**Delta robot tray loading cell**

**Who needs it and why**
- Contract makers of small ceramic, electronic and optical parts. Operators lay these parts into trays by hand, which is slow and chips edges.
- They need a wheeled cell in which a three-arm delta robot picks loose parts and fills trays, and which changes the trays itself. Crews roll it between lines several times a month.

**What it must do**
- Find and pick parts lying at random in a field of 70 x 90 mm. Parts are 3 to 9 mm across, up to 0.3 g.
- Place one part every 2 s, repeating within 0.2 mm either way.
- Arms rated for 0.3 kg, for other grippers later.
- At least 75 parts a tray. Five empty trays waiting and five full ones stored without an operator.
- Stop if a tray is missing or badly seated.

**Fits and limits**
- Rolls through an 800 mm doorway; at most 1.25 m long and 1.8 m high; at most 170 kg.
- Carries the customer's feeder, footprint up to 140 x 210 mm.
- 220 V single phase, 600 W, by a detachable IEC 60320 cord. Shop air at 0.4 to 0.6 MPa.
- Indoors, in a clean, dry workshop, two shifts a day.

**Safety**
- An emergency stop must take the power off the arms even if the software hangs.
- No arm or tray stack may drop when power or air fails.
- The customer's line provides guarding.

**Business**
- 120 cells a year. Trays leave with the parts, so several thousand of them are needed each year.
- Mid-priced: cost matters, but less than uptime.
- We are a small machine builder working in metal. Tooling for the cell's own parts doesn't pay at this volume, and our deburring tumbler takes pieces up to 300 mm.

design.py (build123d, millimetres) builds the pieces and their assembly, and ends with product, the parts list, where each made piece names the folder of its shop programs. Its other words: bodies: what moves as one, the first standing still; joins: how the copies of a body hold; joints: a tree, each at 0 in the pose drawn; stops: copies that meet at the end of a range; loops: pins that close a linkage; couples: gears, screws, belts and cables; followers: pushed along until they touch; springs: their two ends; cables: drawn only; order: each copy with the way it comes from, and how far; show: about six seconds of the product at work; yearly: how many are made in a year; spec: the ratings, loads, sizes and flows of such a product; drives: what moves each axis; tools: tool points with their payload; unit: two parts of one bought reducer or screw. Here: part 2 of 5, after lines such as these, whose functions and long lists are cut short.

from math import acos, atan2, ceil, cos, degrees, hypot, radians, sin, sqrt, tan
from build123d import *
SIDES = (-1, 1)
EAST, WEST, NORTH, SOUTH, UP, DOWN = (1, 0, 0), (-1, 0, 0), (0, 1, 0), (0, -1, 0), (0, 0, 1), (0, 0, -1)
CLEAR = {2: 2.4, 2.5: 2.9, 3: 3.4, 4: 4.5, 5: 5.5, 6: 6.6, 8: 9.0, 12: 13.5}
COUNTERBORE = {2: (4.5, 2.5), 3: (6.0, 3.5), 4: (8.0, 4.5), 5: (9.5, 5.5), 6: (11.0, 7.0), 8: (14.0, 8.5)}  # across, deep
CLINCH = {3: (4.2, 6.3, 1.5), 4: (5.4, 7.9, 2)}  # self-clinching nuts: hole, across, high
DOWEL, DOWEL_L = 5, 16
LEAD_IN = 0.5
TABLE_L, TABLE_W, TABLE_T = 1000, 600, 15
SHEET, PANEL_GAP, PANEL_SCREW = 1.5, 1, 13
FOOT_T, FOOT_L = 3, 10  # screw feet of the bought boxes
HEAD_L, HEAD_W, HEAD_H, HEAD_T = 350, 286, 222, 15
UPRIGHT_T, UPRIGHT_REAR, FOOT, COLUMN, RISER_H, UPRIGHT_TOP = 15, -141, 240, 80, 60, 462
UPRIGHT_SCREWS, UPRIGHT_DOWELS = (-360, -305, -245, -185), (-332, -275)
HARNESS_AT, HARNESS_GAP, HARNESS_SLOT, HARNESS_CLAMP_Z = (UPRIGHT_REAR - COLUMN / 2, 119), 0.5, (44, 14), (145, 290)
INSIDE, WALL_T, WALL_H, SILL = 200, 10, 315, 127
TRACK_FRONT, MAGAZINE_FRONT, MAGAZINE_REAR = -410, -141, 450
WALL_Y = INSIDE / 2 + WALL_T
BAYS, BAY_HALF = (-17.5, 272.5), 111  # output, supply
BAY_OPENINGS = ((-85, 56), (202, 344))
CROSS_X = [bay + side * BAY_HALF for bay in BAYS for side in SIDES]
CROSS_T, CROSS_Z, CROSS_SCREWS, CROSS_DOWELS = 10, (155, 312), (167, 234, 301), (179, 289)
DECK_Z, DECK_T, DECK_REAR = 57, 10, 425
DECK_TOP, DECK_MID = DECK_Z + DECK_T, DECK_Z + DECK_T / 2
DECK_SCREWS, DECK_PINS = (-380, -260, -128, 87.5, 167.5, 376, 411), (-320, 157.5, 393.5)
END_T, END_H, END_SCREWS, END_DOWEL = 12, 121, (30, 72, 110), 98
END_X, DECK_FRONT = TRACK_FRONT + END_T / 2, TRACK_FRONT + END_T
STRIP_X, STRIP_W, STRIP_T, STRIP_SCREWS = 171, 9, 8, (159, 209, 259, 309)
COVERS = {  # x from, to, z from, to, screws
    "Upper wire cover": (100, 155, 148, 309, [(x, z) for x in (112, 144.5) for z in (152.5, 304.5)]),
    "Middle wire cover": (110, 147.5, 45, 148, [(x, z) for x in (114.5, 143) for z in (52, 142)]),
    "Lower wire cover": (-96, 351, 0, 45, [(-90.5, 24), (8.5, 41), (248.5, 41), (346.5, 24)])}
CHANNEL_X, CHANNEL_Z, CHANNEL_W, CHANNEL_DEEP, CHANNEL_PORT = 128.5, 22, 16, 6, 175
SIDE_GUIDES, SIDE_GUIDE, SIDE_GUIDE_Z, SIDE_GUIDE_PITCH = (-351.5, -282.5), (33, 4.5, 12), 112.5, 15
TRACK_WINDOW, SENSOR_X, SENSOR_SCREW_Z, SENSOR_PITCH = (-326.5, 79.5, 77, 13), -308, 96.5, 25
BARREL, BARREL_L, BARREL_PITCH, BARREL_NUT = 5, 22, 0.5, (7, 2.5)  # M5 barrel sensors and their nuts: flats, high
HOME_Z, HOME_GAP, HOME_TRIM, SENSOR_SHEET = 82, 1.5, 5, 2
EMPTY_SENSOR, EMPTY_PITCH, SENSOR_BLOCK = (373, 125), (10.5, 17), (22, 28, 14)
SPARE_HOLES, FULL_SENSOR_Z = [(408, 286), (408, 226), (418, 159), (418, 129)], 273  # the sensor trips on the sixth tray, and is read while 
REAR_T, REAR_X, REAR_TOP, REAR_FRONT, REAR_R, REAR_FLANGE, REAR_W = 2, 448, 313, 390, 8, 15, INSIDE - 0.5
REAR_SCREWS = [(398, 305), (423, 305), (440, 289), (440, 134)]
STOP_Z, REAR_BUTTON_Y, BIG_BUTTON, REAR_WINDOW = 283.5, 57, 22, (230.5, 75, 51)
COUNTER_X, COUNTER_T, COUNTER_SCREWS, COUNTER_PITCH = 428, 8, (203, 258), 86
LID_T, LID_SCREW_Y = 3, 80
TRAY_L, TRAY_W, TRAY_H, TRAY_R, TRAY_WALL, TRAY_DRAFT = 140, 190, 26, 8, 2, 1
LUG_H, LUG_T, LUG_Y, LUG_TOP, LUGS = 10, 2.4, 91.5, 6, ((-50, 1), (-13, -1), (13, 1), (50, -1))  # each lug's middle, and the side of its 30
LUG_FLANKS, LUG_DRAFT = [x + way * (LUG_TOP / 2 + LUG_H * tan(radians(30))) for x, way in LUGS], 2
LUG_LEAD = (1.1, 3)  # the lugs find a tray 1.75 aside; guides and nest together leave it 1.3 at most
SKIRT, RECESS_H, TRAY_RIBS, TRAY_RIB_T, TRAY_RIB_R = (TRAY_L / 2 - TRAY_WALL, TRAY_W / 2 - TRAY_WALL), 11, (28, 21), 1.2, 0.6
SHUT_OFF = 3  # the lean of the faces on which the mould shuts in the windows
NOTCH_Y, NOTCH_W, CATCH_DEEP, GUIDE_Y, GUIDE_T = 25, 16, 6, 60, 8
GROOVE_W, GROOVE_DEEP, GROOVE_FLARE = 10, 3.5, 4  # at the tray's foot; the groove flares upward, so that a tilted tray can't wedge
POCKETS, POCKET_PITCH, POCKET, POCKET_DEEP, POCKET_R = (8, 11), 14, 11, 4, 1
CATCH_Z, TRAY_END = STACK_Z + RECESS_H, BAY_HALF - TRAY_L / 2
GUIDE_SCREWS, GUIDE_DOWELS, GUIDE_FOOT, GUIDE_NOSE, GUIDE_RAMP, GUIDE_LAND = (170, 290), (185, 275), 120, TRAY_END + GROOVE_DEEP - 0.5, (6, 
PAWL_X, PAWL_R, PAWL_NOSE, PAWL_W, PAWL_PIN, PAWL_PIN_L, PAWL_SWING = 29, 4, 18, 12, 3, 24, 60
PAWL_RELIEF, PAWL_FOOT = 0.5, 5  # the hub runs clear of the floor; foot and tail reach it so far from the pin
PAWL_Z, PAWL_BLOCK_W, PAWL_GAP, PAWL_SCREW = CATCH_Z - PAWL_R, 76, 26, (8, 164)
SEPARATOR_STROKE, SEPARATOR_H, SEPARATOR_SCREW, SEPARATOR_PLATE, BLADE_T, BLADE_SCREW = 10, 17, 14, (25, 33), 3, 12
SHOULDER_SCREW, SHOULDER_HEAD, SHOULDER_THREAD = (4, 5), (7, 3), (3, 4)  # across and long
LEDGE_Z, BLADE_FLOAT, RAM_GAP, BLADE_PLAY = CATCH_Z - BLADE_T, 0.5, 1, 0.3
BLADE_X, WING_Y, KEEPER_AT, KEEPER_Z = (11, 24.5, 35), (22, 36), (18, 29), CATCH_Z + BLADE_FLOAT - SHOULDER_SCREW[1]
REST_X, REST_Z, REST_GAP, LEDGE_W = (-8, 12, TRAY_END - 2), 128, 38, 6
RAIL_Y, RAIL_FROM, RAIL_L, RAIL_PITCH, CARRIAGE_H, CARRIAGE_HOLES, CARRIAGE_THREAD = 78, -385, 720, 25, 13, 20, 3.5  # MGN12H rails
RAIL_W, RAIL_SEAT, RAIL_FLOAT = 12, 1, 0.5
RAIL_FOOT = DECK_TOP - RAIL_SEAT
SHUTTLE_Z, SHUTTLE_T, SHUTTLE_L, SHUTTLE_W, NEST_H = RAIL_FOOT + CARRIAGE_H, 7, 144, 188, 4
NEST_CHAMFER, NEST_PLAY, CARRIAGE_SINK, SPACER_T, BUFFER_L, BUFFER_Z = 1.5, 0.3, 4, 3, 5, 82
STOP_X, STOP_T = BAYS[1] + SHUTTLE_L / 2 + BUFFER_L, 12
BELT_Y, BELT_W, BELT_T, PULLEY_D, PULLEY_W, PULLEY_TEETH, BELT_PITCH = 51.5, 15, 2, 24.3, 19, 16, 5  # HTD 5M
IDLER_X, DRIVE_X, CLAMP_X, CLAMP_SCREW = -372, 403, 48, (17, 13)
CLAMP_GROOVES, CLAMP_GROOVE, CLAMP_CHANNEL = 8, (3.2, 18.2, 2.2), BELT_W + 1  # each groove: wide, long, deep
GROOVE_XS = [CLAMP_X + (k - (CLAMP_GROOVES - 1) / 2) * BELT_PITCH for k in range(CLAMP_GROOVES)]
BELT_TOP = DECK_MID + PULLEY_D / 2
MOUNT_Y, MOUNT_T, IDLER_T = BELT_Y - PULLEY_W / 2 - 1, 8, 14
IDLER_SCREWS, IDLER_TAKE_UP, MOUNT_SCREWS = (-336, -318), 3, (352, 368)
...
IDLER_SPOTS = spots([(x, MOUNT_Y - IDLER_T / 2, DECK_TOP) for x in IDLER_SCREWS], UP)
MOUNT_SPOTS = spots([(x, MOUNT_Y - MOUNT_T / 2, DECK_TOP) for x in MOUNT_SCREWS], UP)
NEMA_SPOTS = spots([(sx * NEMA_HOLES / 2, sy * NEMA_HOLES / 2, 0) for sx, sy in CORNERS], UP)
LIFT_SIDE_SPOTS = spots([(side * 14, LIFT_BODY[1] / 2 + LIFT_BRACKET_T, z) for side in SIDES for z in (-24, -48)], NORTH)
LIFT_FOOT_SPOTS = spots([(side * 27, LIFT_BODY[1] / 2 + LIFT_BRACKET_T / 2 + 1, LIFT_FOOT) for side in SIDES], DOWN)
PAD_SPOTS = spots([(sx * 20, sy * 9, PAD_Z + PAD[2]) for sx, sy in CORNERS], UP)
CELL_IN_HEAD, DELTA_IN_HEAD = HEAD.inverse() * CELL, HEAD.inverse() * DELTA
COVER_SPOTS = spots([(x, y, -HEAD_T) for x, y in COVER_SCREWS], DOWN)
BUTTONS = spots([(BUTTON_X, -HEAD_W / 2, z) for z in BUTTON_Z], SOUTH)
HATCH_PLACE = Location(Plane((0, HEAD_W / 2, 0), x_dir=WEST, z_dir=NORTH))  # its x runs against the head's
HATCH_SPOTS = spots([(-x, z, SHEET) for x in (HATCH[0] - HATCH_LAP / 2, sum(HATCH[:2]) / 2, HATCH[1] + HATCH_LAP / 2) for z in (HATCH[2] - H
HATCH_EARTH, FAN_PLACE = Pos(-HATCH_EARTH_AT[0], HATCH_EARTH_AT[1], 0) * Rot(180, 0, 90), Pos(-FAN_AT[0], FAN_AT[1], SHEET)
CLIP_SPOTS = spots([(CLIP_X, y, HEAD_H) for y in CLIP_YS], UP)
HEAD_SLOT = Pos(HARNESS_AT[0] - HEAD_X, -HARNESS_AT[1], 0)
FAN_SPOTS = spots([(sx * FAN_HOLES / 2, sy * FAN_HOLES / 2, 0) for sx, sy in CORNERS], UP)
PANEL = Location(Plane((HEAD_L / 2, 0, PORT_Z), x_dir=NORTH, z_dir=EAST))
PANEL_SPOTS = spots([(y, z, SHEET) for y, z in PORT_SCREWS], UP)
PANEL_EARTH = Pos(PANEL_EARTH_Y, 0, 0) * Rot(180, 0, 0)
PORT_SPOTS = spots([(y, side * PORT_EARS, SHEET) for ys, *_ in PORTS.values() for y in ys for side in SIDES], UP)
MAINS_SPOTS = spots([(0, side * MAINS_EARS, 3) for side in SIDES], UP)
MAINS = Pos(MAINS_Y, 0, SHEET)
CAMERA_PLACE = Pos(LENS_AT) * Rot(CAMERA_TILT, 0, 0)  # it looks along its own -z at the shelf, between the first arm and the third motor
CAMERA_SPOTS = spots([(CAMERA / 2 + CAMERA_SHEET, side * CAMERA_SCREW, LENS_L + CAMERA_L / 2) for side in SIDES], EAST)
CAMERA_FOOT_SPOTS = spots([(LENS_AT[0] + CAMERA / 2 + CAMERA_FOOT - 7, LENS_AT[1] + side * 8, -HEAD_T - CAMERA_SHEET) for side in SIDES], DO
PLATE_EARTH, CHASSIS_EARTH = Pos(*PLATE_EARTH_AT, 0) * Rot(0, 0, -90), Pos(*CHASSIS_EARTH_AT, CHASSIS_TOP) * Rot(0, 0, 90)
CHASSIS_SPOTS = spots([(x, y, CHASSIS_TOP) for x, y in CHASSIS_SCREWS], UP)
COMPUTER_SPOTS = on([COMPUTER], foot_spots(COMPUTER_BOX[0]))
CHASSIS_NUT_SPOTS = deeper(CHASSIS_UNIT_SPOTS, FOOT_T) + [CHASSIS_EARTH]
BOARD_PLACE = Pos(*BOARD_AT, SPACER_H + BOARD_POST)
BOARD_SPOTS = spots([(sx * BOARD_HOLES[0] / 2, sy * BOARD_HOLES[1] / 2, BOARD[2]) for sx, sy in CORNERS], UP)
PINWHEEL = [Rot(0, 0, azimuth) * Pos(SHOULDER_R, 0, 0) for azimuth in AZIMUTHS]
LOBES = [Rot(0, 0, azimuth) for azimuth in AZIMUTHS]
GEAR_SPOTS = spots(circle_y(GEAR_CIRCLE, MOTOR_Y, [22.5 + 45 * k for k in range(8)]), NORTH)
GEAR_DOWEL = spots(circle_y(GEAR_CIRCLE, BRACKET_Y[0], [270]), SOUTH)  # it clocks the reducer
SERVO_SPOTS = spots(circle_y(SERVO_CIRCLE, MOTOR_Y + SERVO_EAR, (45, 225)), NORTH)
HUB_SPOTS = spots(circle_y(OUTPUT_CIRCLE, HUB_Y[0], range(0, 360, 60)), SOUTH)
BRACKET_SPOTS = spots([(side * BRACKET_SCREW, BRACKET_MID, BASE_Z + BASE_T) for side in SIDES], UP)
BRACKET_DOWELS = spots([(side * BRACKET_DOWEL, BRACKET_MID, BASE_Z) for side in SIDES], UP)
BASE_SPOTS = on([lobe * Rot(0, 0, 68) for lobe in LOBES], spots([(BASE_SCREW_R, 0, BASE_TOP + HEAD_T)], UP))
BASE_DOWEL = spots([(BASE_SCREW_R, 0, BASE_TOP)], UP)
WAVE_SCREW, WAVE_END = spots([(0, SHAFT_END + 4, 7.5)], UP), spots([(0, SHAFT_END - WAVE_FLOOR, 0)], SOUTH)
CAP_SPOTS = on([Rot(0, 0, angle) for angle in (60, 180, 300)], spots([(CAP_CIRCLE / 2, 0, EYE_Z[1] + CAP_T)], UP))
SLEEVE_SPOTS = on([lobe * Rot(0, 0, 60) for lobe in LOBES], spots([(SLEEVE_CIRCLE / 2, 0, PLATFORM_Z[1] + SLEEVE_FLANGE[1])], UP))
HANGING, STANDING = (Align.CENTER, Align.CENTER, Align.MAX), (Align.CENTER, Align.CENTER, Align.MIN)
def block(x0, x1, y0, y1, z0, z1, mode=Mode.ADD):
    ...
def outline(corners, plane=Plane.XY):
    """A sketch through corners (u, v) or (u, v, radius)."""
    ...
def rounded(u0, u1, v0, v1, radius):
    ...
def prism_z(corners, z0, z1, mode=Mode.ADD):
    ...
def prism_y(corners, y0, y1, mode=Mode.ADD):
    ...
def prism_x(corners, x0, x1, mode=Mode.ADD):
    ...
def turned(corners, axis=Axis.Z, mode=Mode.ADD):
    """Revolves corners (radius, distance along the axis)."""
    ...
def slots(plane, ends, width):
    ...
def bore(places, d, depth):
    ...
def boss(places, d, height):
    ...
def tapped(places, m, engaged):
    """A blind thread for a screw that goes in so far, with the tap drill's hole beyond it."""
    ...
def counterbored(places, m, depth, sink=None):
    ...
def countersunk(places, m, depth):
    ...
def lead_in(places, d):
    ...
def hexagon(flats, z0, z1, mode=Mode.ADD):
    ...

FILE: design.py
# ---------------------------------------------------------------- magazine

def make_near_wall():
    with BuildPart() as wall:
        face = -WALL_Y
        openings = [corner for x0, x1 in BAY_OPENINGS[::-1] for corner in ((x1, WALL_H, 4), (x1, SILL, 8), (x0, SILL, 8), (x0, WALL_H, 4))]
        prism_y([(TRACK_FRONT, 0), (MAGAZINE_REAR, 0), (MAGAZINE_REAR, WALL_H, 10), *openings,
                 (MAGAZINE_FRONT, WALL_H, 2), (MAGAZINE_FRONT, SILL, 6), (TRACK_FRONT, SILL)], face, face + WALL_T)
        (u0, u1, u2, u3, _), (m0, m1, *_), (l0, l1, _, l3, _) = COVERS.values()
        prism_y([(l0, -1), (l1, -1), (l1, l3, 3), (m1, l3), (m1, u2), (u1, u2, 3), (u1, u3, 3), (u0, u3, 3), (u0, u2, 3), (m0, u2), (m0, l3), (l0, l3, 3)],
                face, face + SHEET, Mode.SUBTRACT)
        channel = [((CHANNEL_X, CHANNEL_Z), (CHANNEL_X, u3 - 25)), ((l0 + 25, CHANNEL_Z), (l1 - 25, CHANNEL_Z))]
        extrude(slots(Plane.XZ.offset(WALL_Y), channel, CHANNEL_W), amount=-CHANNEL_DEEP, mode=Mode.SUBTRACT)
        bore(wall_spots([(CHANNEL_X, CHANNEL_PORT), (CHANNEL_X - 20, CHANNEL_Z)], -1), 13, WALL_T)
        x, z, length, height = TRACK_WINDOW
        prism_y(rounded(x - length / 2, x + length / 2, z - height / 2, z + height / 2, 4), face, face + WALL_T, Mode.SUBTRACT)
        for x in SIDE_GUIDES:
            length, _, height = SIDE_GUIDE
            prism_y(rounded(x - length / 2, x + length / 2, SIDE_GUIDE_Z - height / 2, SIDE_GUIDE_Z + height / 2, 3), face, face + SHEET, Mode.SUBTRACT)
        counterbored(wall_spots(FRAME_SCREWS + REAR_SCREWS, -1), 4, WALL_T)
        counterbored(wall_spots(STRIP_POINTS, -1), 3, WALL_T)
        bore(wall_spots(FRAME_DOWELS + FRAME_DIAMONDS, -1), DOWEL, WALL_T)
        bore(wall_spots(SIDE_GUIDE_POINTS, -1), CLEAR[3], WALL_T)
        bore(wall_spots(COVER_POINTS, -1), 2.5, WALL_T)
        bore(wall_spots(SPARE_HOLES + SENSOR_PLATE_POINTS, -1), 3, WALL_T)
        bore(wall_spots(EMPTY_POINTS, -1), 2, WALL_T)
        tapped(deeper(WALL_FOOT_SPOTS[-1], TABLE_T), 4, 10)
    return wall.part


def make_far_wall():
    near = make_near_wall()
    with BuildPart() as wall:
        mirror(near, about=Plane.XZ)
        bore(SENSOR_SEATS[1:2], CLEAR[BARREL], WALL_T)  # for a tray sensor
    return wall.part


def make_sensor_plate():
    with BuildPart() as plate:  # it holds the home sensor in the far wall's window, and its slot trims the home point
        half = SENSOR_PITCH / 2 + 5
        prism_y(rounded(SENSOR_X - half, SENSOR_X + half, HOME_Z - 7, SENSOR_SCREW_Z + 5, 3), WALL_Y, WALL_Y + SENSOR_SHEET)
        trim = [((SENSOR_X - HOME_TRIM, HOME_Z), (SENSOR_X + HOME_TRIM, HOME_Z))]
        extrude(slots(Plane.XZ.offset(-WALL_Y), trim, CLEAR[BARREL]), amount=-SENSOR_SHEET, mode=Mode.SUBTRACT)
        bore(SENSOR_PLATE_SPOTS, CLEAR[3], SENSOR_SHEET)
    return plate.part


def wire_cover(name):
    x0, x1, z0, z1, points = COVERS[name]
    prism_z(rounded(x0 + 0.3, x1 - 0.3, z0 + 0.3, z1 - 0.3, 3), -SHEET / 2, SHEET / 2)
    bore(spots([(x, z, SHEET / 2) for x, z in points], UP), CLEAR[2.5], SHEET)


def make_upper_wire_cover():
    with BuildPart() as cover:
        wire_cover("Upper wire cover")
    return cover.part


def make_middle_wire_cover():
    with BuildPart() as cover:
        wire_cover("Middle wire cover")
    return cover.part


def make_lower_wire_cover():
    with BuildPart() as cover:
        wire_cover("Lower wire cover")
    return cover.part


def make_track_end():
    with BuildPart() as end:
        block(TRACK_FRONT, DECK_FRONT, -INSIDE / 2, INSIDE / 2, 0, END_H)
        tapped(edge_spots([(END_X, z) for z in END_SCREWS]), 4, 10.5)
        bore(edge_spots([(END_X, END_DOWEL)]), DOWEL, 9)
        lead_in(edge_spots([(END_X, END_DOWEL)]), DOWEL)
        bore(BUFFERS[:1], 4, END_T)
        counterbored(SENSOR_SEATS[2:], BARREL, END_T)  # a tray sensor lies sunk, out of the shuttle's way
    return end.part


def make_deck():
    with BuildPart() as deck:
        half, belt = INSIDE / 2, BELT_Y + 16
        prism_z([(DECK_FRONT, -half), (DECK_REAR, -half), (DECK_REAR, -60), (DRIVE_X - 27, -60, 6), (DRIVE_X - 27, belt, 6), (DECK_REAR, belt), (DECK_REAR, half),
                 (DECK_FRONT, half), (DECK_FRONT, belt), (IDLER_X + 24, belt, 6), (IDLER_X + 24, 20, 6), (DECK_FRONT, 20)], DECK_Z, DECK_TOP)
        for bay in BAYS:
            x, y = LIFT_PLATE[0] / 2 + 3, LIFT_PLATE[1] / 2 + 3
            prism_z(rounded(bay - x, bay + x, -y, y, 6), DECK_Z, DECK_TOP, Mode.SUBTRACT)
        for side in SIDES:  # the near rail is pushed against its seat's inner shoulder; the far rail floats, and is tightened as the shuttle runs along
            inner, outer = RAIL_Y - RAIL_W / 2 - RAIL_FLOAT * (side > 0), RAIL_Y + RAIL_W / 2 + RAIL_FLOAT
            prism_z(rounded(RAIL_FROM - 6, RAIL_FROM + RAIL_L + 6, side * inner, side * outer, 5.5), RAIL_FOOT, DECK_TOP, Mode.SUBTRACT)
        bore(deeper(on(RAILS, RAIL_SCREWS), 8), 3, DECK_T)
        bore(deeper(STOP_SPOTS, BUFFER_Z + 8 - DECK_TOP), 4, DECK_T)
        bore(MOUNT_SPOTS, CLEAR[4], DECK_T)
        with BuildSketch(*[Pos(place.position) for place in IDLER_SPOTS]):  # these set the belt's tension, 15 N a run
            SlotCenterToCenter(2 * IDLER_TAKE_UP, CLEAR[4])
        extrude(amount=-DECK_T, mode=Mode.SUBTRACT)
        tapped(edge_spots([(x, DECK_MID) for x in DECK_SCREWS]), 4, 10.5)
    return deck.part


def make_cross_plate():
    with BuildPart() as plate:
        half = CROSS_T / 2
        block(-half, half, -INSIDE / 2, INSIDE / 2, *CROSS_Z)
        adjusting = [((side * GUIDE_Y - 6, z), (side * GUIDE_Y + 6, z)) for side in SIDES for z in GUIDE_SCREWS]
        extrude(slots(Plane.YZ, adjusting, CLEAR[4]), amount=half, both=True, mode=Mode.SUBTRACT)
        extrude(slots(Plane.YZ, [((side * 38, 185), (side * 38, 262)) for side in SIDES], 16), amount=half, both=True, mode=Mode.SUBTRACT)
        bore(PAWL_BLOCK_SPOTS, CLEAR[4], CROSS_T)
        bore(on(GUIDES, GUIDE_DOWEL_SPOTS), PIN_D, CROSS_T)  # the guides' datum
        tapped(edge_spots([(0, z) for z in CROSS_SCREWS]), 4, 10.5)
        bore(edge_spots([(0, z) for z in CROSS_DOWELS]), DOWEL, 9)
        lead_in(edge_spots([(0, z) for z in CROSS_DOWELS]), DOWEL)
        tapped(deeper(SEPARATOR_SPOTS, SEPARATOR_H), 4, 8)
        tapped(spots([(0, side * LID_SCREW_Y, CROSS_Z[1]) for side in SIDES], UP), 3, 5)
    return plate.part


def make_lid():
    with BuildPart() as lid:
        prism_z(rounded(CROSS_X[1] - CROSS_T / 2, CROSS_X[2] + CROSS_T / 2 - 0.3, 0.3 - INSIDE / 2, INSIDE / 2 - 0.3, 2), CROSS_Z[1], CROSS_Z[1] + LID_T)
        countersunk(LID_SPOTS, 3, LID_T)
    return lid.part


def make_corner_strip():
    with BuildPart() as strip:
        block(-STRIP_W / 2, STRIP_W / 2, -STRIP_T / 2, STRIP_T / 2, STRIP_SCREWS[0] - 6, WALL_H)
        bore(spots([(0, STRIP_T / 2, z) for z in STRIP_SCREWS], NORTH), 3, STRIP_T)
    return strip.part


def make_side_guide():
    with BuildPart() as guide:
        length, thick, height = SIDE_GUIDE
        prism_z([(-length / 2, 0), (length / 2, 0), (length / 2, thick - 2), (length / 2 - 5, thick), (5 - length / 2, thick), (-length / 2, thick - 2)], -height / 2, height / 2)
        bore(spots([(side * SIDE_GUIDE_PITCH / 2, thick, 0) for side in SIDES], NORTH), 3, thick)
    return guide.part


def make_sensor_block():
    with BuildPart() as holder:  # it sets the empty sensor before the end of the lowest supply tray
        Box(*SENSOR_BLOCK, align=STANDING)
        counterbored(BLOCK_SPOTS, 2, SENSOR_BLOCK[2])
        tapped(EMPTY_SPOTS, 2, 4)
    return holder.part


def make_rear_cover():
    with BuildPart() as cover:
        t, web, half = REAR_T, REAR_W / 2 - 2 * REAR_T, REAR_W / 2
        prism_y([(REAR_FRONT, REAR_TOP), (REAR_X, REAR_TOP, REAR_R), (REAR_X, 3), (REAR_X - t, 3), (REAR_X - t, REAR_TOP - t, REAR_R - t), (REAR_FRONT, REAR_TOP - t)], -web, web)
        for side in SIDES:
            flange = [(web - 1, 0), (half, 0, 2 * t), (half, -REAR_FLANGE), (half - t, -REAR_FLANGE), (half - t, -t, t), (web - 1, -t)]
            prism_x([(side * y, REAR_TOP + down, *r) for y, down, *r in flange], REAR_FRONT, REAR_X - REAR_R - 2)
            prism_z([(REAR_X + down, side * y, *r) for y, down, *r in flange], 3, REAR_TOP - REAR_FLANGE - 2)
        z, width, height = REAR_WINDOW
        prism_x(rounded(-width / 2, width / 2, z - height / 2, z + height / 2, 1), REAR_X - t, REAR_X, Mode.SUBTRACT)
        bore(REAR_BUTTONS, BIG_BUTTON + 0.3, t)
        bore(REAR_SPOTS, CLINCH[4][0], t)
    return cover.part


def make_counter_plate():
    with BuildPart() as plate:
        block(COUNTER_X - COUNTER_T / 2, COUNTER_X + COUNTER_T / 2, -INSIDE / 2, INSIDE / 2, COUNTER_SCREWS[0] - 7, COUNTER_SCREWS[1] + 7)
        tapped(edge_spots([(COUNTER_X, z) for z in COUNTER_SCREWS]), 4, 10.5)
        bore(deeper(COUNTER_SPOTS, 3), 3, COUNTER_T)
        bore(spots([(COUNTER_X + COUNTER_T / 2, 0, REAR_WINDOW[0])], EAST), 13, COUNTER_T)
    return plate.part


# ---------------------------------------------------------------- tray handling

def make_stack_guide():
    with BuildPart() as guide:
        back, nose, top, (run, drop) = CROSS_T / 2, GUIDE_NOSE, CROSS_Z[1], GUIDE_RAMP
        prism_y([(back, GUIDE_FOOT), (nose - 4, GUIDE_FOOT), (nose, GUIDE_FOOT + 8), (nose, top - drop), (nose - run, top), (back, top)], -GUIDE_T / 2, GUIDE_T / 2)
        with BuildSketch(Plane((nose - run, 0, top), x_dir=NORTH, z_dir=(-run, 0, drop))):
            for side in SIDES:
                Polygon(*[(side * (GUIDE_LAND / 2 + y), into) for y, into in ((0, 0), (GUIDE_T, GUIDE_T), (GUIDE_T, 0))][::side], align=None)
        extrude(amount=3 * drop, both=True, mode=Mode.SUBTRACT)
        tapped(deeper(GUIDE_SPOTS, CROSS_T), 4, 10)
        bore(deeper(GUIDE_DOWEL_SPOTS, CROSS_T), PIN_D, 6)
    return guide.part


def make_pawl_block():
    with BuildPart() as holder:
        back, front, half, floor = CROSS_T / 2, TRAY_END - 4, PAWL_BLOCK_W / 2, PAWL_Z - PAWL_R
        block(back, front, -half, half, floor - 6, CATCH_Z + 2)
        block(back, back + 12, -15, 15, CATCH_Z + 2, PAWL_SCREW[1] + 6)
        for side in SIDES:
            block(back, front, side * NOTCH_Y - PAWL_W / 2 - 0.2, side * NOTCH_Y + PAWL_W / 2 + 0.2, floor, CATCH_Z + 2, Mode.SUBTRACT)
        prism_z(rounded(back + 13, 2 * front, -PAWL_GAP / 2, PAWL_GAP / 2, 8.5), floor - 6, CATCH_Z + 2, Mode.SUBTRACT)  # a pin is punched out into this gap
        bore(PAWL_PIN_SPOTS, PAWL_PIN, PAWL_BLOCK_W / 2)
        bore(deeper(PAWL_BLOCK_SPOTS, CROSS_T), 4, 12)
    return holder.part


def make_pawl():
    with BuildPart() as pawl:  # only its foot touches the block's floor, and at full swing its tail
        r, hub, swing = PAWL_R, PAWL_R - PAWL_RELIEF, radians(PAWL_SWING)
        reach, spread = hypot(PAWL_FOOT, r), atan2(PAWL_FOOT, r)
        heel = hub / cos(swing / 2 + spread - acos(hub / reach))  # where the tangents from foot and tail to the hub meet
        prism_y([(PAWL_NOSE, r), (-r / tan(swing / 2), r), (-reach * sin(swing + spread), -reach * cos(swing + spread)),
                 (-heel * sin(swing / 2), -heel * cos(swing / 2), hub), (PAWL_FOOT, -r), (PAWL_NOSE - 8, -r), (PAWL_NOSE, r - 3)], -PAWL_W / 2, PAWL_W / 2)
        bore(spots([(0, PAWL_W / 2, 0)], NORTH), PAWL_PIN + 0.1, PAWL_W)
    return pawl.part


def make_separator_blade():
    with BuildPart() as blade:  # it lies on the rest's ledges and floats on the ram's two shoulder screws, so the sheet's thickness sets no fit
        (tail, back, front), tip, inner, outer = BLADE_X, TRAY_END + CATCH_DEEP, NOTCH_Y - PAWL_W / 2, NOTCH_Y + PAWL_W / 2
        half = [(front, inner, 4), (tip, inner, 2), (tip, outer, 2), (front + 2, outer, 2), (front + 2, WING_Y[1], 2), (tail, WING_Y[1], 2), (tail, WING_Y[0], 2), (back, WING_Y[0], 2)]
        prism_z(half + [(x, -y, r) for x, y, r in half[::-1]], LEDGE_Z, CATCH_Z)
        bore(deeper(RAM_SPOTS, -RAM_GAP - BLADE_T), SHOULDER_SCREW[0] + BLADE_PLAY, BLADE_T)
        ways = [((KEEPER_AT[0] - 1, side * KEEPER_AT[1]), (KEEPER_AT[0] + SEPARATOR_STROKE + 1, side * KEEPER_AT[1])) for side in SIDES]
        extrude(slots(Plane.XY.offset(LEDGE_Z), ways, SHOULDER_SCREW[0] + 1), amount=BLADE_T, mode=Mode.SUBTRACT)
    return blade.part


def make_blade_rest():
    with BuildPart() as rest:  # its two ledges carry blade and stack, and two shoulder screws keep the blade's tail down
        (back, step, tip), half, inner = REST_X, WING_Y[1], REST_GAP / 2
        block(back, tip, -half, half, REST_Z, KEEPER_Z)
        block(back, tip, -inner - LEDGE_W, inner + LEDGE_W, KEEPER_Z, LEDGE_Z)
        block(back, step, -inner, inner, LEDGE_Z, CROSS_Z[0] - SEPARATOR_H)
        prism_z(rounded(step + 1, tip + 10, -inner, inner, 5.5), REST_Z + 3, LEDGE_Z, Mode.SUBTRACT)  # room for the ram's screws
        bore(REST_SPOTS, CLEAR[4], CATCH_Z - REST_Z)
        bore(KEEPER_SPOTS, SHOULDER_THREAD[0], KEEPER_Z - REST_Z)
    return rest.part

def make_shuttle():
    with BuildPart() as shuttle:
        top = SHUTTLE_Z + SHUTTLE_T
        prism_z(rounded(-SHUTTLE_L / 2, SHUTTLE_L / 2, -SHUTTLE_W / 2, SHUTTLE_W / 2, 5), SHUTTLE_Z, top)
        x, y = SKIRT[0] - NEST_PLAY, SKIRT[1] - NEST_PLAY
        for sx, sy in CORNERS:  # the nest, which enters the tray's skirt
            prism_z(rounded(sx * (x - 16), sx * x, sy * (y - 14), sy * y, TRAY_R - TRAY_WALL), top, top + NEST_H)
        chamfer(shuttle.edges().group_by(Axis.Z)[-1], NEST_CHAMFER)
        x, y = PAD[0] / 2 + 2, PAD[1] / 2 + 2
        prism_z(rounded(-x, x, -y, y, 7), SHUTTLE_Z, top, Mode.SUBTRACT)
        counterbored(on(CARRIAGES, CARRIAGE_SPOTS), 3, SHUTTLE_T, CARRIAGE_SINK)
        counterbored(CLAMP_SPOTS, 3, SHUTTLE_T)
    return shuttle.part


def clamp_plate(z0, z1, hole):
    x, y = CLAMP_SCREW[0] + 5, CLAMP_SCREW[1] + 4
    prism_z(rounded(CLAMP_X - x, CLAMP_X + x, BELT_Y - y, BELT_Y + y, 2), z0, z1)
    bore(deeper(CLAMP_SPOTS, SHUTTLE_Z + SHUTTLE_T - z1), hole, z1 - z0)


def make_belt_spacer():
    with BuildPart() as spacer:
        clamp_plate(SHUTTLE_Z - SPACER_T, SHUTTLE_Z, CLEAR[3])
    return spacer.part


def make_belt_clamp():
    with BuildPart() as clamp:  # it takes four teeth of each end of the belt
        clamp_plate(BELT_TOP - 5, SHUTTLE_Z - SPACER_T, 3)
        block(0, SHUTTLE_L, BELT_Y - CLAMP_CHANNEL / 2, BELT_Y + CLAMP_CHANNEL / 2, BELT_TOP, SHUTTLE_Z, Mode.SUBTRACT)
        with BuildSketch(Plane.XY.offset(BELT_TOP - CLAMP_GROOVE[2])):
            with Locations(*[(x, BELT_Y) for x in GROOVE_XS]):
                RectangleRounded(*CLAMP_GROOVE[:2], 1.5)
        extrude(amount=SHUTTLE_T, mode=Mode.SUBTRACT)
    return clamp.part


def make_stop_block():
    with BuildPart() as stop:
        block(STOP_X, STOP_X + STOP_T, -20, 20, DECK_TOP, BUFFER_Z + 8)
        bore(STOP_SPOTS, CLEAR[4], BUFFER_Z + 8 - DECK_TOP)
        bore(BUFFERS[1:], 4, STOP_T)
    return stop.part


def make_idler_block():
    with BuildPart() as holder:  # it slides under the deck's slots
        x, tail = IDLER_X, IDLER_SCREWS[1] + 10
        prism_y([(x - 12, DECK_Z - 10, 3), (tail, DECK_Z - 10), (tail, DECK_Z), (x + 12, DECK_Z, 4), (x + 12, DECK_MID + 10, 3), (x - 12, DECK_MID + 10, 3)], MOUNT_Y - IDLER_T, MOUNT_Y)
        bore(deeper(IDLER_SPOTS, DECK_T), 4, 10)
        bore([IDLER], 5, IDLER_T)
    return holder.part


def make_motor_plate():
    with BuildPart() as plate:
        x, half, tail = DRIVE_X, NEMA / 2, MOUNT_SCREWS[0] - 8
        prism_y([(tail, DECK_Z - 14), (x - half, DECK_Z - 14, 6), (x - half, DECK_MID - half - 6, 2), (x + half, DECK_MID - half - 6, 3), (x + half, DECK_MID + half, 3),
                 (x - half, DECK_MID + half, 3), (x - half, DECK_Z, 4), (tail, DECK_Z)], MOUNT_Y - MOUNT_T, MOUNT_Y)
        bore([DRIVE], NEMA_PILOT + 0.1, MOUNT_T)
        counterbored(on([DRIVE], NEMA_SPOTS), 3, MOUNT_T)
        tapped(deeper(MOUNT_SPOTS, DECK_T), 4, 6)
    return plate.part


def make_lift_bracket():
    with BuildPart() as bracket:  # it hangs under the table, so that a lift comes out through the cabinet
        block(-36, 36, LIFT_BODY[1] / 2, LIFT_BODY[1] / 2 + LIFT_BRACKET_T, LIFT_FOOT, -TABLE_T)
        counterbored(LIFT_SIDE_SPOTS, 5, LIFT_BRACKET_T)
        bore(LIFT_FOOT_SPOTS, CLEAR[6], -LIFT_FOOT - TABLE_T)
    return bracket.part


def make_lift_pad():
    with BuildPart() as pad:
        prism_z(rounded(-PAD[0] / 2, PAD[0] / 2, -PAD[1] / 2, PAD[1] / 2, 6), PAD_Z, PAD_Z + PAD[2])
        countersunk(PAD_SPOTS, 4, PAD[2])
    return pad.part


def tray_block(inset):
    """The tray's drafted outside, or with an inset the room under it."""
    with BuildPart() as solid:
        x, y, height = TRAY_L / 2 - inset, TRAY_W / 2 - inset, TRAY_H - inset
        extrude(outline(rounded(-x, x, -y, y, TRAY_R - inset)), amount=height, taper=TRAY_DRAFT)
        flare = height * tan(radians(GROOVE_FLARE))
        with BuildSketch(Plane.XY.offset(height)):  # grooves for the guides
            with Locations(*[(sx * (TRAY_L / 2 + 10 - GROOVE_DEEP), sy * GUIDE_Y) for sx, sy in CORNERS]):
                RectangleRounded(20 + 2 * (inset + flare), GROOVE_W + 2 * (inset + flare), 1.5 + inset + flare)
        extrude(amount=-height, taper=GROOVE_FLARE, mode=Mode.SUBTRACT)
        if inset:
            fillet(solid.edges().group_by(Axis.Z)[-1] + solid.edges().filter_by(GeomType.HYPERBOLA), inset / 2)  # under the deck, and beside the grooves
    return solid.part


def tray_hollow():
    """What the mould's core fills: the room under the tray, less the pockets' floor and the ribs that the lift bears on, and the windows."""
    room = tray_block(TRAY_WALL)
    with BuildPart() as hollow:
        add(room)
        deck, (x, y) = TRAY_H - TRAY_WALL, ((count - 1) * POCKET_PITCH / 2 + POCKET / 2 + TRAY_WALL for count in POCKETS)
        extrude(outline(rounded(-x, x, -y, y, POCKET_R + TRAY_WALL), Plane.XY.offset(deck)), amount=-POCKET_DEEP, taper=LUG_DRAFT, mode=Mode.SUBTRACT)
        fillet(hollow.faces().filter_by(Plane.XY).sort_by(Axis.Z)[1].edges(), TRAY_WALL)
        fillet(hollow.faces().filter_by(Plane.XY).sort_by(Axis.Z)[-1].inner_wires()[0].edges(), TRAY_WALL / 2)
        rib = [(side * (TRAY_RIB_T / 2 + (z - RECESS_H) * tan(radians(TRAY_DRAFT))), z) for side in SIDES for z in (RECESS_H, deck)[::side]]
        for side in SIDES:
            prism_y([(side * TRAY_RIBS[0] + u, z) for u, z in rib], -TRAY_W / 2, TRAY_W / 2, Mode.SUBTRACT)
            prism_x([(side * TRAY_RIBS[1] + u, z) for u, z in rib], -TRAY_RIBS[0], TRAY_RIBS[0], Mode.SUBTRACT)
        flanks = hollow.faces().filter_by(GeomType.PLANE).filter_by(lambda face: RECESS_H < face.center().Z < deck - POCKET_DEEP and abs(face.bounding_box().min.Z - RECESS_H) < 0.01)
        fillet(flanks.edges().filter_by(lambda edge: edge.center().Z > RECESS_H + 0.01), TRAY_RIB_R)
        lean, lintel = RECESS_H * tan(radians(SHUT_OFF)), TRAY_L / 2 - RECESS_H * tan(radians(TRAY_DRAFT))
        with BuildSketch():  # windows for pawls and blades
            with Locations(*[(sx * SKIRT[0], sy * NOTCH_Y) for sx, sy in CORNERS]):
                Rectangle(2 * (lintel + lean - SKIRT[0]), NOTCH_W)
        extrude(amount=RECESS_H, taper=SHUT_OFF)
    return hollow.part


def tray_lugs():
    with BuildPart() as lugs:
        lean, top = LUG_H * tan(radians(LUG_DRAFT)), TRAY_H + LUG_H
        for (middle, toward), foot in zip(LUGS, LUG_FLANKS):
            back, front = middle - toward * LUG_TOP / 2, middle + toward * LUG_TOP / 2
            prism_y([(back - toward * lean, TRAY_H), (foot, TRAY_H), (front, top), (back, top)], -LUG_T, LUG_T)
        block(LUGS[1][0], LUGS[2][0], -LUG_T, LUG_T, TRAY_H, top - 3)
        ramp = [(LUG_T / 2 - lean * (1 - LUG_LEAD[1] / LUG_H), top - LUG_LEAD[1]), (LUG_T / 2 - lean - LUG_LEAD[0], top)]
        prism_x([(-LUG_T / 2, TRAY_H), (LUG_T / 2, TRAY_H), *ramp, (lean - LUG_T / 2, top)], -TRAY_L / 2, TRAY_L / 2, Mode.INTERSECT)
    return lugs.part


def tray_pocket():
    with BuildPart() as pocket:
        prism_z(rounded(-POCKET / 2, POCKET / 2, -POCKET / 2, POCKET / 2, POCKET_R), TRAY_H - POCKET_DEEP, TRAY_H)
        draft(pocket.faces().filter_by(Axis.X), Plane.XY.offset(TRAY_H - POCKET_DEEP), -LUG_DRAFT)
    return pocket.part


def make_tray():
    outside, hollow, lugs, pocket = tray_block(0), tray_hollow(), tray_lugs(), tray_pocket()
    with BuildPart() as tray:  # moulded in an antistatic grade, which the material's name leaves out
        add(outside)
        add(hollow, mode=Mode.SUBTRACT)
        with Locations(*[Rot(0, 0, turn) * Pos(0, LUG_Y) for turn in (0, 180)]):
            add(lugs)
        with GridLocations(POCKET_PITCH, POCKET_PITCH, *POCKETS):
            add(pocket, mode=Mode.SUBTRACT)
    return tray.part


# ---------------------------------------------------------------- head

def hood_corners(below=0):
    """The cover's outline from the side, with its three bends."""
    (x0, z0), *bends, (x1, z1) = HOOD_OUTLINE
    return [(x0, z0 - below), *[(x, z, BEND_R + SHEET) for x, z in bends], (x1, z1 - below)]


def vent_ends(middle, gap):
    """Two bands of slanted slots, mirrored about a line."""
    return [((VENT_X + k * VENT_PITCH, middle + side * gap), (VENT_X + k * VENT_PITCH + VENT_RUN, middle + side * (gap + VENT_RUN))) for side in SIDES for k in range(VENTS)]


def through_head(frames, points):
    return spots([(*tuple(spot(DELTA_IN_HEAD * frame, x, y, 0))[:2], 0) for frame in frames for x, y in points], UP)


def cable_holes():
    return through_head(PINWHEEL, [(0, CABLE_Y)])


def make_head_plate():
    with BuildPart() as plate:
        block(-HEAD_L / 2, HEAD_L / 2, -HEAD_W / 2, HEAD_W / 2, -HEAD_T, 0)
        uprights = on([CELL_IN_HEAD], UPRIGHTS)
        counterbored(on(uprights, CROWN_SPOTS) + on([DELTA_IN_HEAD], BASE_SPOTS), 6, HEAD_T)
        counterbored(COVER_SPOTS, 3, HEAD_T)
        bore(on(uprights, spots([(x, 0, UPRIGHT_TOP) for x in UPRIGHT_DOWELS], DOWN)) + on([DELTA_IN_HEAD], spots([(BASE_SCREW_R, 0, BASE_TOP)], DOWN)), DOWEL, DOWEL_L / 2 + 1)
        centre = on([DELTA_IN_HEAD], spots([(0, 0, BASE_TOP)], DOWN))
        bore(centre, BASE_SPIGOT, HEAD_T)
        lead_in(centre, BASE_SPIGOT)
        bore(cable_holes(), CABLE_D, HEAD_T)
        bore(through_head(PINWHEEL[2:], [TUBE_HOLE]) + spots([(*DRAIN_HOLE, 0)], UP), 7, HEAD_T)
        with BuildSketch(HEAD_SLOT):
            SlotCenterToCenter(*HARNESS_SLOT)
        extrude(amount=-HEAD_T, mode=Mode.SUBTRACT)
        prism_z(rounded(*CAMERA_WINDOW, 5.5), -HEAD_T, 0, Mode.SUBTRACT)
        tapped(deeper(CAMERA_FOOT_SPOTS, CAMERA_SHEET), 3, 6)
        bore(deeper(COMPUTER_SPOTS, FOOT_T) + deeper(CHASSIS_SPOTS, CHASSIS_TOP) + [PLATE_EARTH], 4, HEAD_T)
    return plate.part


def make_hood():
    with BuildPart() as hood:
        half = HEAD_W / 2 - SHEET
        prism_y(hood_corners(), -half, half)
        with BuildSketch(Plane.XZ):
            add(outline(hood_corners(below=10)))
            offset(amount=-SHEET)
        extrude(amount=half, both=True, mode=Mode.SUBTRACT)
        extrude(slots(Plane.XY.offset(HEAD_H), vent_ends(0, VENT_GAP), VENT_W), amount=-SHEET, mode=Mode.SUBTRACT)
        bore(spots([(*AERIAL_AT, HEAD_H)], UP), CLEAR[6], SHEET)
        bore(spots([(*EARTH_AT, HEAD_H)], UP), CLEAR[4], SHEET)
        bore(CLIP_SPOTS, CLEAR[3], SHEET)
        y, z = PORT_WINDOW[0] / 2, PORT_WINDOW[1] / 2
        prism_x(rounded(-y, y, PORT_Z - z, PORT_Z + z, 3), HEAD_L / 2 - SHEET, HEAD_L / 2, Mode.SUBTRACT)
        bore(deeper(on([PANEL], PANEL_SPOTS), SHEET), CLINCH[3][0], SHEET)
    return hood.part


def head_side(side):
    half, bend = HEAD_W / 2, BEND_R + SHEET
    prism_y(hood_corners(below=-bend), *sorted((side * half, side * (half - SHEET))))
    flange = [(half, bend + 1), (half, 0, bend), (half - SIDE_FLANGE, 0), (half - SIDE_FLANGE, SHEET), (half - SHEET, SHEET, BEND_R), (half - SHEET, bend + 1)]
    prism_x([(side * y, *rest) for y, *rest in flange], bend - HEAD_L / 2, HEAD_L / 2 - bend)
    bore([place for place in deeper(COVER_SPOTS, HEAD_T) if place.position.Y * side > 0], CLINCH[3][0], SHEET)


def make_button_side():
    with BuildPart() as side:
        head_side(-1)
        block(FLANGE_END, HEAD_L / 2, -HARNESS_AT[1] - HARNESS_SLOT[1], 0, 0, SHEET, Mode.SUBTRACT)  # for the harness
        block(-HEAD_L / 2, CAMERA_WINDOW[1], -HARNESS_AT[1] - HARNESS_SLOT[1], 0, 0, SHEET, Mode.SUBTRACT)  # it lifts off past the camera
        extrude(slots(Plane.XZ.offset(HEAD_W / 2), vent_ends(VENT_Z, VENT_GAP), VENT_W), amount=-SHEET, mode=Mode.SUBTRACT)
        bore(BUTTONS, BUTTON + 0.2, SHEET)
        x, z = GAUGE_AT
        prism_y(rounded(x - GAUGE / 2, x + GAUGE / 2, z - GAUGE / 2, z + GAUGE / 2, 1), -HEAD_W / 2, SHEET - HEAD_W / 2, Mode.SUBTRACT)
    return side.part


def make_fan_side():
    with BuildPart() as side:  # the hood's leads are plugged in through its window
        head_side(1)
        prism_y(rounded(*HATCH, 5), HEAD_W / 2 - SHEET, HEAD_W / 2, Mode.SUBTRACT)
        bore(deeper(on([HATCH_PLACE], HATCH_SPOTS), SHEET), CLINCH[3][0], SHEET)
    return side.part


def make_service_cover():
    with BuildPart() as cover:  # its fan blows between the drives and out by the vents opposite
        prism_z(rounded(-HATCH[1] - HATCH_LAP, HATCH_LAP - HATCH[0], HATCH[2] - HATCH_LAP, HATCH[3] + HATCH_LAP, 5), 0, SHEET)
        grille = [((-half, up), (half, up)) for up in range(-24, 25, 8) for half in [round(sqrt(26 ** 2 - up ** 2))]]
        extrude(slots(Plane(FAN_PLACE), grille, 4), amount=-SHEET, mode=Mode.SUBTRACT)
        bore(on([FAN_PLACE], FAN_SPOTS), CLEAR[4], SHEET)
        bore(HATCH_SPOTS, CLEAR[3], SHEET)
        bore([HATCH_EARTH], 4, SHEET)
    return cover.part


def make_port_panel():
    with BuildPart() as sheet:
        x, y = PORT_PANEL[0] / 2, PORT_PANEL[1] / 2
        prism_z(rounded(-x, x, -y, y, 12), 0, SHEET)
        for middle, wide, high in [(middle, wide, high) for middles, wide, high in PORTS.values() for middle in middles] + [(MAINS_Y + FUSE_DRAWER / 2, MAINS_CUT[0] + FUSE_DRAWER, MAINS_CUT[1])]:
            prism_z(rounded(middle - wide / 2, middle + wide / 2, -high / 2, high / 2, 1), 0, SHEET, Mode.SUBTRACT)
        bore(PANEL_SPOTS, CLEAR[3], SHEET)
        bore(PORT_SPOTS, CLEAR[2.5], SHEET)
        bore(deeper(on([MAINS], MAINS_SPOTS), 3), CLINCH[3][0], SHEET)
        bore(spots([(*AIR_PORT, SHEET)], UP), 10.2, SHEET)
        bore([PANEL_EARTH], 4, SHEET)
    return sheet.part


def make_chassis():
    with BuildPart() as chassis:
        prism_z(rounded(*CHASSIS_X, -CHASSIS_W / 2, CHASSIS_W / 2, 4), SPACER_H, CHASSIS_TOP)
        bore(CHASSIS_SPOTS, CLEAR[4], CHASSIS_T)
        bore(CHASSIS_NUT_SPOTS, CLINCH[4][0], CHASSIS_T)
        under_fins = [((x - DRIVE_BOX[1] / 2 + 2, DRIVE_Y + side * 10), (x - DRIVE_BOX[1] / 2 + 2, DRIVE_Y + side * 52)) for x in DRIVE_XS for side in SIDES]
        extrude(slots(Plane.XY.offset(CHASSIS_TOP), under_fins, 12), amount=-CHASSIS_T, mode=Mode.SUBTRACT)
        bore(deeper(on([BOARD_PLACE], BOARD_SPOTS), BOARD[2] + BOARD_POST - CHASSIS_T), 4.2, CHASSIS_T)
    return chassis.part


def make_camera_bracket():
    with BuildPart() as bracket:  # it goes up through the head plate's window with the camera on it
        x, t, face = LENS_AT[0] + CAMERA / 2, CAMERA_SHEET, -HEAD_T
        (near, far), knee = (LENS_AT[1] + side * CAMERA / 2 for side in SIDES), face + 2 * t
        prism_y([(x, knee), (x, face - t, 2 * t), (x + CAMERA_FOOT, face - t), (x + CAMERA_FOOT, face), (x + t, face, t), (x + t, knee)], near, far)
        seat = [tuple(spot(CAMERA_PLACE, 0, side * CAMERA / 2, LENS_L + CAMERA_L - 4))[1:] for side in SIDES]
        prism_x([(near, knee), (far, knee), (*seat[1], 3), (*seat[0], 3)], x, x + t)
        bore(on([CAMERA_PLACE], CAMERA_SPOTS) + CAMERA_FOOT_SPOTS, CLEAR[3], t)
    return bracket.part


def make_io_board():
    with BuildPart() as board:
        Box(*BOARD, align=STANDING)
        bore(BOARD_SPOTS, 3.2, BOARD[2])
    return board.part


# ---------------------------------------------------------------- delta robot

def lobed(hub_r, x0, x1, y0, y1, inner_r, corner):
    """A round hub with three lobes, one toward each arm."""
    with BuildSketch() as sketch:
        Circle(hub_r)
        with Locations(*on(LOBES, [Pos((x0 + x1) / 2, (y0 + y1) / 2)])):
            Rectangle(x1 - x0, y1 - y0)
        fillet([v for v in sketch.vertices() if hypot(v.X, v.Y) < hub_r + 0.1], inner_r)
        chamfer([v for v in sketch.vertices() if hypot(v.X, v.Y) > x1], corner)
    return sketch.sketch


def make_delta_base():
    with BuildPart() as base:
        plan = lobed(BASE_BOSS / 2 + 4, 10, BASE_REACH, BRACKET_Y[0] - 3, BRACKET_Y[1] + 3, 10, 4)
        extrude(plan.moved(Pos(0, 0, BASE_Z)), amount=BASE_T)
        boss([Pos(0, 0, BASE_Z)], BASE_BOSS, BASE_TOP - BASE_Z)
        boss([Pos(0, 0, BASE_TOP)], BASE_SPIGOT - 0.02, 3)
        chamfer(base.edges().group_by(Axis.Z)[-1], LEAD_IN)
        bore([Pos(0, 0, BASE_TOP + 3)], 14, BASE_TOP + 3 - BASE_Z)
        bore(on(PINWHEEL, BRACKET_SPOTS), CLEAR[5], BASE_T)
        bore(deeper(on(PINWHEEL, BRACKET_SPOTS[:1]), BASE_Z + BASE_T - BASE_TOP), COUNTERBORE[5][0], BASE_TOP - BASE_Z - BASE_T)
        bore([place * Rot(180, 0, 0) for place in on(PINWHEEL, BRACKET_DOWELS)], PIN_D, 6)
        tapped(deeper(BASE_SPOTS, HEAD_T), 6, 12)
        bore(BASE_DOWEL, DOWEL, DOWEL_L / 2 + 1)
    return base.part


def make_motor_bracket():
    with BuildPart() as bracket:
        half, short = BRACKET / 2, BRACKET / 2 - BRACKET_CORNER
        prism_y([(half, -short), (half, short), (short, half), (-short, half), (-half, short), (-half, -short), (-short, -half), (short, -half)], *BRACKET_Y)
        seat, thick = spots([(0, BRACKET_Y[1], 0)], NORTH), BRACKET_Y[1] - BRACKET_Y[0]
        bore(seat, GEAR_PILOT, thick)
        lead_in(seat, GEAR_PILOT)
        bore(deeper(GEAR_SPOTS, MOTOR_Y - BRACKET_Y[1]), 4, thick)
        bore(spots([(MASTER_R, BRACKET_Y[1], 0)], NORTH) + GEAR_DOWEL, PIN_D, thick)
        tapped(deeper(BRACKET_SPOTS, BASE_T), 5, 10)
        bore(BRACKET_DOWELS, PIN_D, 6)
    return bracket.part


def make_motor_flange():
    with BuildPart() as flange:
        pilot, seal = GEAR_RECESS / 2 - 0.01, MOTOR_Y - SEAL_DEEP
        turned([(SERVO_PILOT / 2, ADAPTER_Y - FLANGE_PILOT), (pilot, ADAPTER_Y - FLANGE_PILOT), (pilot, ADAPTER_Y), (ADAPTER_D / 2, ADAPTER_Y), (ADAPTER_D / 2, MOTOR_Y),
                (MOTOR_SEAL_SEAT / 2, MOTOR_Y), (MOTOR_SEAL_SEAT / 2, seal), (SERVO_PILOT / 2 + 0.3, seal), (SERVO_PILOT / 2, seal - 0.3)], Axis.Y)
        counterbored(GEAR_SPOTS, 4, ADAPTER_T, GEAR_SINK)
        bore(deeper(SERVO_SPOTS, SERVO_EAR), 4, ADAPTER_T)
    return flange.part


def make_upper_arm():
    with BuildPart() as arm:
        tip, half = UPPER_ARM + ARM_TIP / 2, LOBE_W / 2
        with BuildSketch(Plane.XZ.offset(-HUB_Y[0])) as side:
            Circle(HUB_R)
            Polygon((0, -ARM_ROOT / 2), (tip - 2, -ARM_TIP / 2), (tip, 2 - ARM_TIP / 2), (tip, ARM_TIP / 2 - 2), (tip - 2, ARM_TIP / 2), (0, ARM_ROOT / 2), align=None)
            fillet([v for v in side.vertices() if 0 < v.X < HUB_R], 12)
        extrude(amount=half - HUB_Y[0], dir=NORTH)
        block(-HUB_R, ARM_STEP, HUB_Y[1], half, -HUB_R, HUB_R, Mode.SUBTRACT)
        prism_z([(ARM_SLOPE[0], HUB_Y[0]), (tip, HUB_Y[0]), (tip, -half), (ARM_SLOPE[1], -half)], -HUB_R, HUB_R, Mode.SUBTRACT)
        for x, length, height in ARM_POCKETS:
            prism_y(rounded(x - length / 2, x + length / 2, -height / 2, height / 2, 3.5), ARM_WEB, half, Mode.SUBTRACT)
        pilot = spots([(0, HUB_Y[1], 0)], NORTH)
        bore(pilot, OUTPUT_D, HUB_Y[1] - OUTPUT_Y)
        lead_in(pilot, OUTPUT_D)
        bore(pilot, HUB_SEAL + 2 * SEAL_CORD, HUB_Y[1] - OUTPUT_Y + SEAL_DEEP)  # the hub and its O-ring close the reducer's bore
        counterbored(HUB_SPOTS, 4, OUTPUT_Y - HUB_Y[0])
        bore(spots([(MASTER_R, HUB_Y[1], 0)], NORTH), PIN_D, HUB_Y[1] - HUB_Y[0])
        bore(spots([(UPPER_ARM, half, 0)], NORTH), 4, LOBE_W)
    return arm.part


def make_ball_stud():
    with BuildPart() as stud:
        Sphere(BALL / 2)
        split(bisect_by=Plane.XY.offset(BALL_FLAT), keep=Keep.BOTTOM)
        end = -STUD_L - STUD_THREAD
        turned([(0, 0), (NECK / 2, 0), (NECK / 2, -STUD_CONE[0]), (COLLAR / 2, -STUD_CONE[1]), (COLLAR / 2, -STUD_L), (1.5, -STUD_L),
                (1.5, -STUD_L - STUD_RELIEF), (2, -STUD_L - STUD_RELIEF), (2, end + 0.5), (1.5, end), (0, end)])
        fillet([e for e in stud.edges().filter_by(GeomType.CIRCLE) if abs(e.radius - NECK / 2) < 1e-3 and e.arc_center.Z > -6], NECK_FILLET)
        hexagon(SOCKET, BALL_FLAT - SOCKET, BALL_FLAT, Mode.SUBTRACT)
        bore([Pos(0, 0, BALL_FLAT)], SOCKET, SOCKET + 1)
    return stud.part


def make_seat_ring():
    with BuildPart() as ring:  # two greased rings, 1 apart, close on each ball; a wave spring presses them with 20 N, and with 13 N when 0.2 of wear has closed the gap
        with BuildSketch(Plane.XZ):
            with Locations((0, SEAT_Z[0])):
                Rectangle(SEAT_D / 2 - 0.01, SEAT_Z[1] - SEAT_Z[0], align=Align.MIN)
            Circle(BALL / 2, mode=Mode.SUBTRACT)
        revolve(axis=Axis.Z)
    return ring.part


def make_rod_end_cap():
    with BuildPart() as cap:
        turned([(CAP_BORE / 2, EYE_Z[1]), (CAP_D / 2, EYE_Z[1]), (CAP_D / 2, EYE_Z[1] + CAP_T), (CAP_BORE / 2, EYE_Z[1] + CAP_T)])
        bore(CAP_SPOTS, CLEAR[2], CAP_T)
    return cap.part


def make_rod_end():
    with BuildPart() as end:
        with BuildSketch():
            Circle(EYE / 2)
            Polygon((0, 0), (SHANK_L + SPIGOT_L, 0), (SHANK_L + SPIGOT_L, SPIGOT_D / 2 - 0.4), (SHANK_L + SPIGOT_L - 0.4, SPIGOT_D / 2), (SHANK_L, SPIGOT_D / 2),
                    (SHANK_L, SHANK_D / 2), (0, SHANK_D / 2), align=None)
            split(bisect_by=Plane.XZ, keep=Keep.BOTTOM)
        revolve(axis=Axis.X)
        for side, z in zip(SIDES, EYE_Z):
            block(-EYE, EYE_FLAT, -EYE, EYE, z, side * EYE, Mode.SUBTRACT)
        bore([Pos(0, 0, EYE_Z[1])], SEAT_D, EYE_Z[1] + SEAT_Z[1])
        bore([Pos(0, 0, EYE_Z[1])], SEAT_LIP, EYE_Z[1] - EYE_Z[0])
        bore(deeper(CAP_SPOTS, CAP_T), 2, EYE_Z[1] - EYE_Z[0])
    return end.part


def make_rod():
    with BuildPart() as rod:
        with BuildSketch(Plane.YZ.offset(SHANK_L)):
            Circle(ROD_D / 2)
            Circle(ROD_D / 2 - ROD_WALL, mode=Mode.SUBTRACT)
        extrude(amount=ROD_L)
    return rod.part


def make_platform():
    with BuildPart() as platform:
        (bottom, top), plan = PLATFORM_Z, lobed(17, 0, PLATFORM_R + ARM_TIP / 2, -LOBE_W / 2, LOBE_W / 2, 6, 1)
        extrude(plan.moved(Pos(0, 0, bottom)), amount=top - bottom)
        bore([Pos(0, 0, top)], SLEEVE_PILOT, top - bottom)
        lead_in([Pos(0, 0, top)], SLEEVE_PILOT)
        tapped(deeper(SLEEVE_SPOTS, SLEEVE_FLANGE[1]), 3, 5)
        bore(on(LOBES, spots([(PLATFORM_R, LOBE_W / 2, 0)], NORTH)), 4, LOBE_W)
    return platform.part

def make_nozzle_sleeve():
    with BuildPart() as sleeve:
        (bottom, seat), neck, pilot, end = PLATFORM_Z, SLEEVE_NECK / 2, SLEEVE_PILOT / 2 - 0.01, SLEEVE_FOOT - PRONG_L
        flange, top, room = SLEEVE_FLANGE[0] / 2, seat + SLEEVE_FLANGE[1], SPRING_ROOM / 2
        turned([(STEM_D / 2, SLEEVE_TOP), (neck - 0.3, SLEEVE_TOP), (neck, SLEEVE_TOP - 0.3), (neck, top), (flange, top), (flange, seat), (pilot, seat), (pilot, bottom),
                (SLEEVE_D / 2, bottom), (SLEEVE_D / 2, SLEEVE_FOOT + 3), (SLEEVE_RIM / 2, SLEEVE_FOOT + 3), (SLEEVE_RIM / 2, SLEEVE_FOOT), (SLEEVE_D / 2, SLEEVE_FOOT),
                (SLEEVE_D / 2, end), (room, end), (room, SPRING_SEAT), (STEM_D / 2, SPRING_SEAT)])
        slot = (STEM_FLATS + PRONG_PLAY) / 2
        block(-SLEEVE_D, SLEEVE_D, -slot, slot, end, SLEEVE_FOOT, Mode.SUBTRACT)  # the two prongs that are left only keep the stem from turning; the bore alone guides it
        bore(SLEEVE_SPOTS, CLEAR[3], SLEEVE_FLANGE[1])
    return sleeve.part


def spanner_flats(across, z0, z1):
    for side in SIDES:
        block(-across, across, side * across / 2, side * across, z0, z1, Mode.SUBTRACT)


def make_nozzle_stem():
    with BuildPart() as stem:  # hardened and ground, and greased in its bronze sleeve
        r, shoulder = (STEM_D - STEM_PLAY) / 2, SLEEVE_FOOT - BUFFER_TRAVEL
        turned([(STEM_BORE / 2, SLEEVE_TOP), (r - 0.3, SLEEVE_TOP), (r, SLEEVE_TOP - 0.3), (r, shoulder), (STEM_HEAD / 2, shoulder), (STEM_HEAD / 2, STEM_FOOT), (STEM_BORE / 2, STEM_FOOT)])
        bore(spots([(0, 0, SLEEVE_TOP)], UP) + spots([(0, 0, STEM_FOOT)], DOWN), 5, STEM_THREAD)
        spanner_flats(STEM_FLATS, STEM_FOOT, shoulder)
    return stem.part


def make_nozzle_tip():
    with BuildPart() as tip:  # for parts of 2.5 mm and more, to 0.4 g; other parts take other tips
        top, collar, relief = STEM_FOOT + TIP_THREAD, STEM_FOOT - TIP_COLLAR, STEM_FOOT + TIP_RELIEF[1]
        turned([(TIP_BORE / 2, top), (2, top), (2.5, top - 0.5), (2.5, relief), (TIP_RELIEF[0] / 2, relief), (TIP_RELIEF[0] / 2, STEM_FOOT),
                (TIP_COLLAR_D / 2, STEM_FOOT), (TIP_COLLAR_D / 2, collar), (NEEDLE / 2, collar), (NEEDLE / 2, TIP_Z + 1), (TIP_LAND / 2, TIP_Z), (TIP_BORE / 2, TIP_Z)])
        spanner_flats(TIP_FLATS, collar, STEM_FOOT)
    return tip.part


def make_nozzle_spring():
    with BuildPart() as spring:
        Cylinder(SPRING_OD / 2, SPRING_FITTED, align=STANDING)
        Cylinder(SPRING_OD / 2 - SPRING_WIRE, SPRING_FITTED, align=STANDING, mode=Mode.SUBTRACT)
    return spring.part


# ---------------------------------------------------------------- bought: drives

def make_servo_case():
    with BuildPart() as motor:
        half, end = SERVO / 2, MOTOR_Y + SERVO_L
        prism_y(rounded(-half, half, -half, half, 2), MOTOR_Y, MOTOR_Y + SERVO_EAR)
        prism_y([(half, -11.5), (half, 11.5), (15, 11.5), (11.5, 15), (11.5, half), (-11.5, half), (-11.5, 15), (-15, 11.5), (-half, 11.5), (-half, -11.5), (-15, -11.5),
                 (-11.5, -15), (-11.5, -half), (11.5, -half), (11.5, -15), (15, -11.5)], MOTOR_Y + SERVO_EAR, end)
        boss(spots([(0, MOTOR_Y, 0)], SOUTH), SERVO_PILOT - 0.02, 2.5)
        prism_z(rounded(-7, 7, 58, 88, 2), half + 3, half + 13)  # power and brake plug
        block(-6, 6, 70, 86, half, half + 3)
        prism_z(rounded(-6, 6, 92, 113, 2), half, half + 7)  # encoder plug
        boss(spots([(0, 96, half + 7)], UP), 5.5, 9)
        with BuildSketch(Plane.XZ.offset(-ENCODER_Y)):  # the seam of the encoder's cap
            Rectangle(SERVO, SERVO)
            Rectangle(SERVO - 1, SERVO - 1, mode=Mode.SUBTRACT)
        extrude(amount=0.5, both=True, mode=Mode.SUBTRACT)
        bore([spots([(side * half, ENCODER_Y + 12, 0)], (side, 0, 0))[0] for side in SIDES], 5, 1)
        bore(SERVO_SPOTS, CLEAR[4], SERVO_EAR)
        turned([(0, MOTOR_Y - 3), (SHAFT / 2 + 0.02, MOTOR_Y - 3), (SHAFT / 2 + 0.02, 33.98), (10.02, 33.98), (10.02, 70.02), (0, 70.02)], Axis.Y, Mode.SUBTRACT)
    return motor.part


def make_servo_rotor():
    with BuildPart() as rotor:
        turned([(0, SHAFT_END), (SHAFT / 2, SHAFT_END), (SHAFT / 2, 34), (10, 34), (10, 70), (0, 70)], Axis.Y)
        block(-4, 4, SHAFT_END, ADAPTER_Y - 2, SHAFT / 2 - 0.5, SHAFT, Mode.SUBTRACT)
        bore(deeper(WAVE_END, WAVE_FLOOR), 3, 8)
    return rotor.part
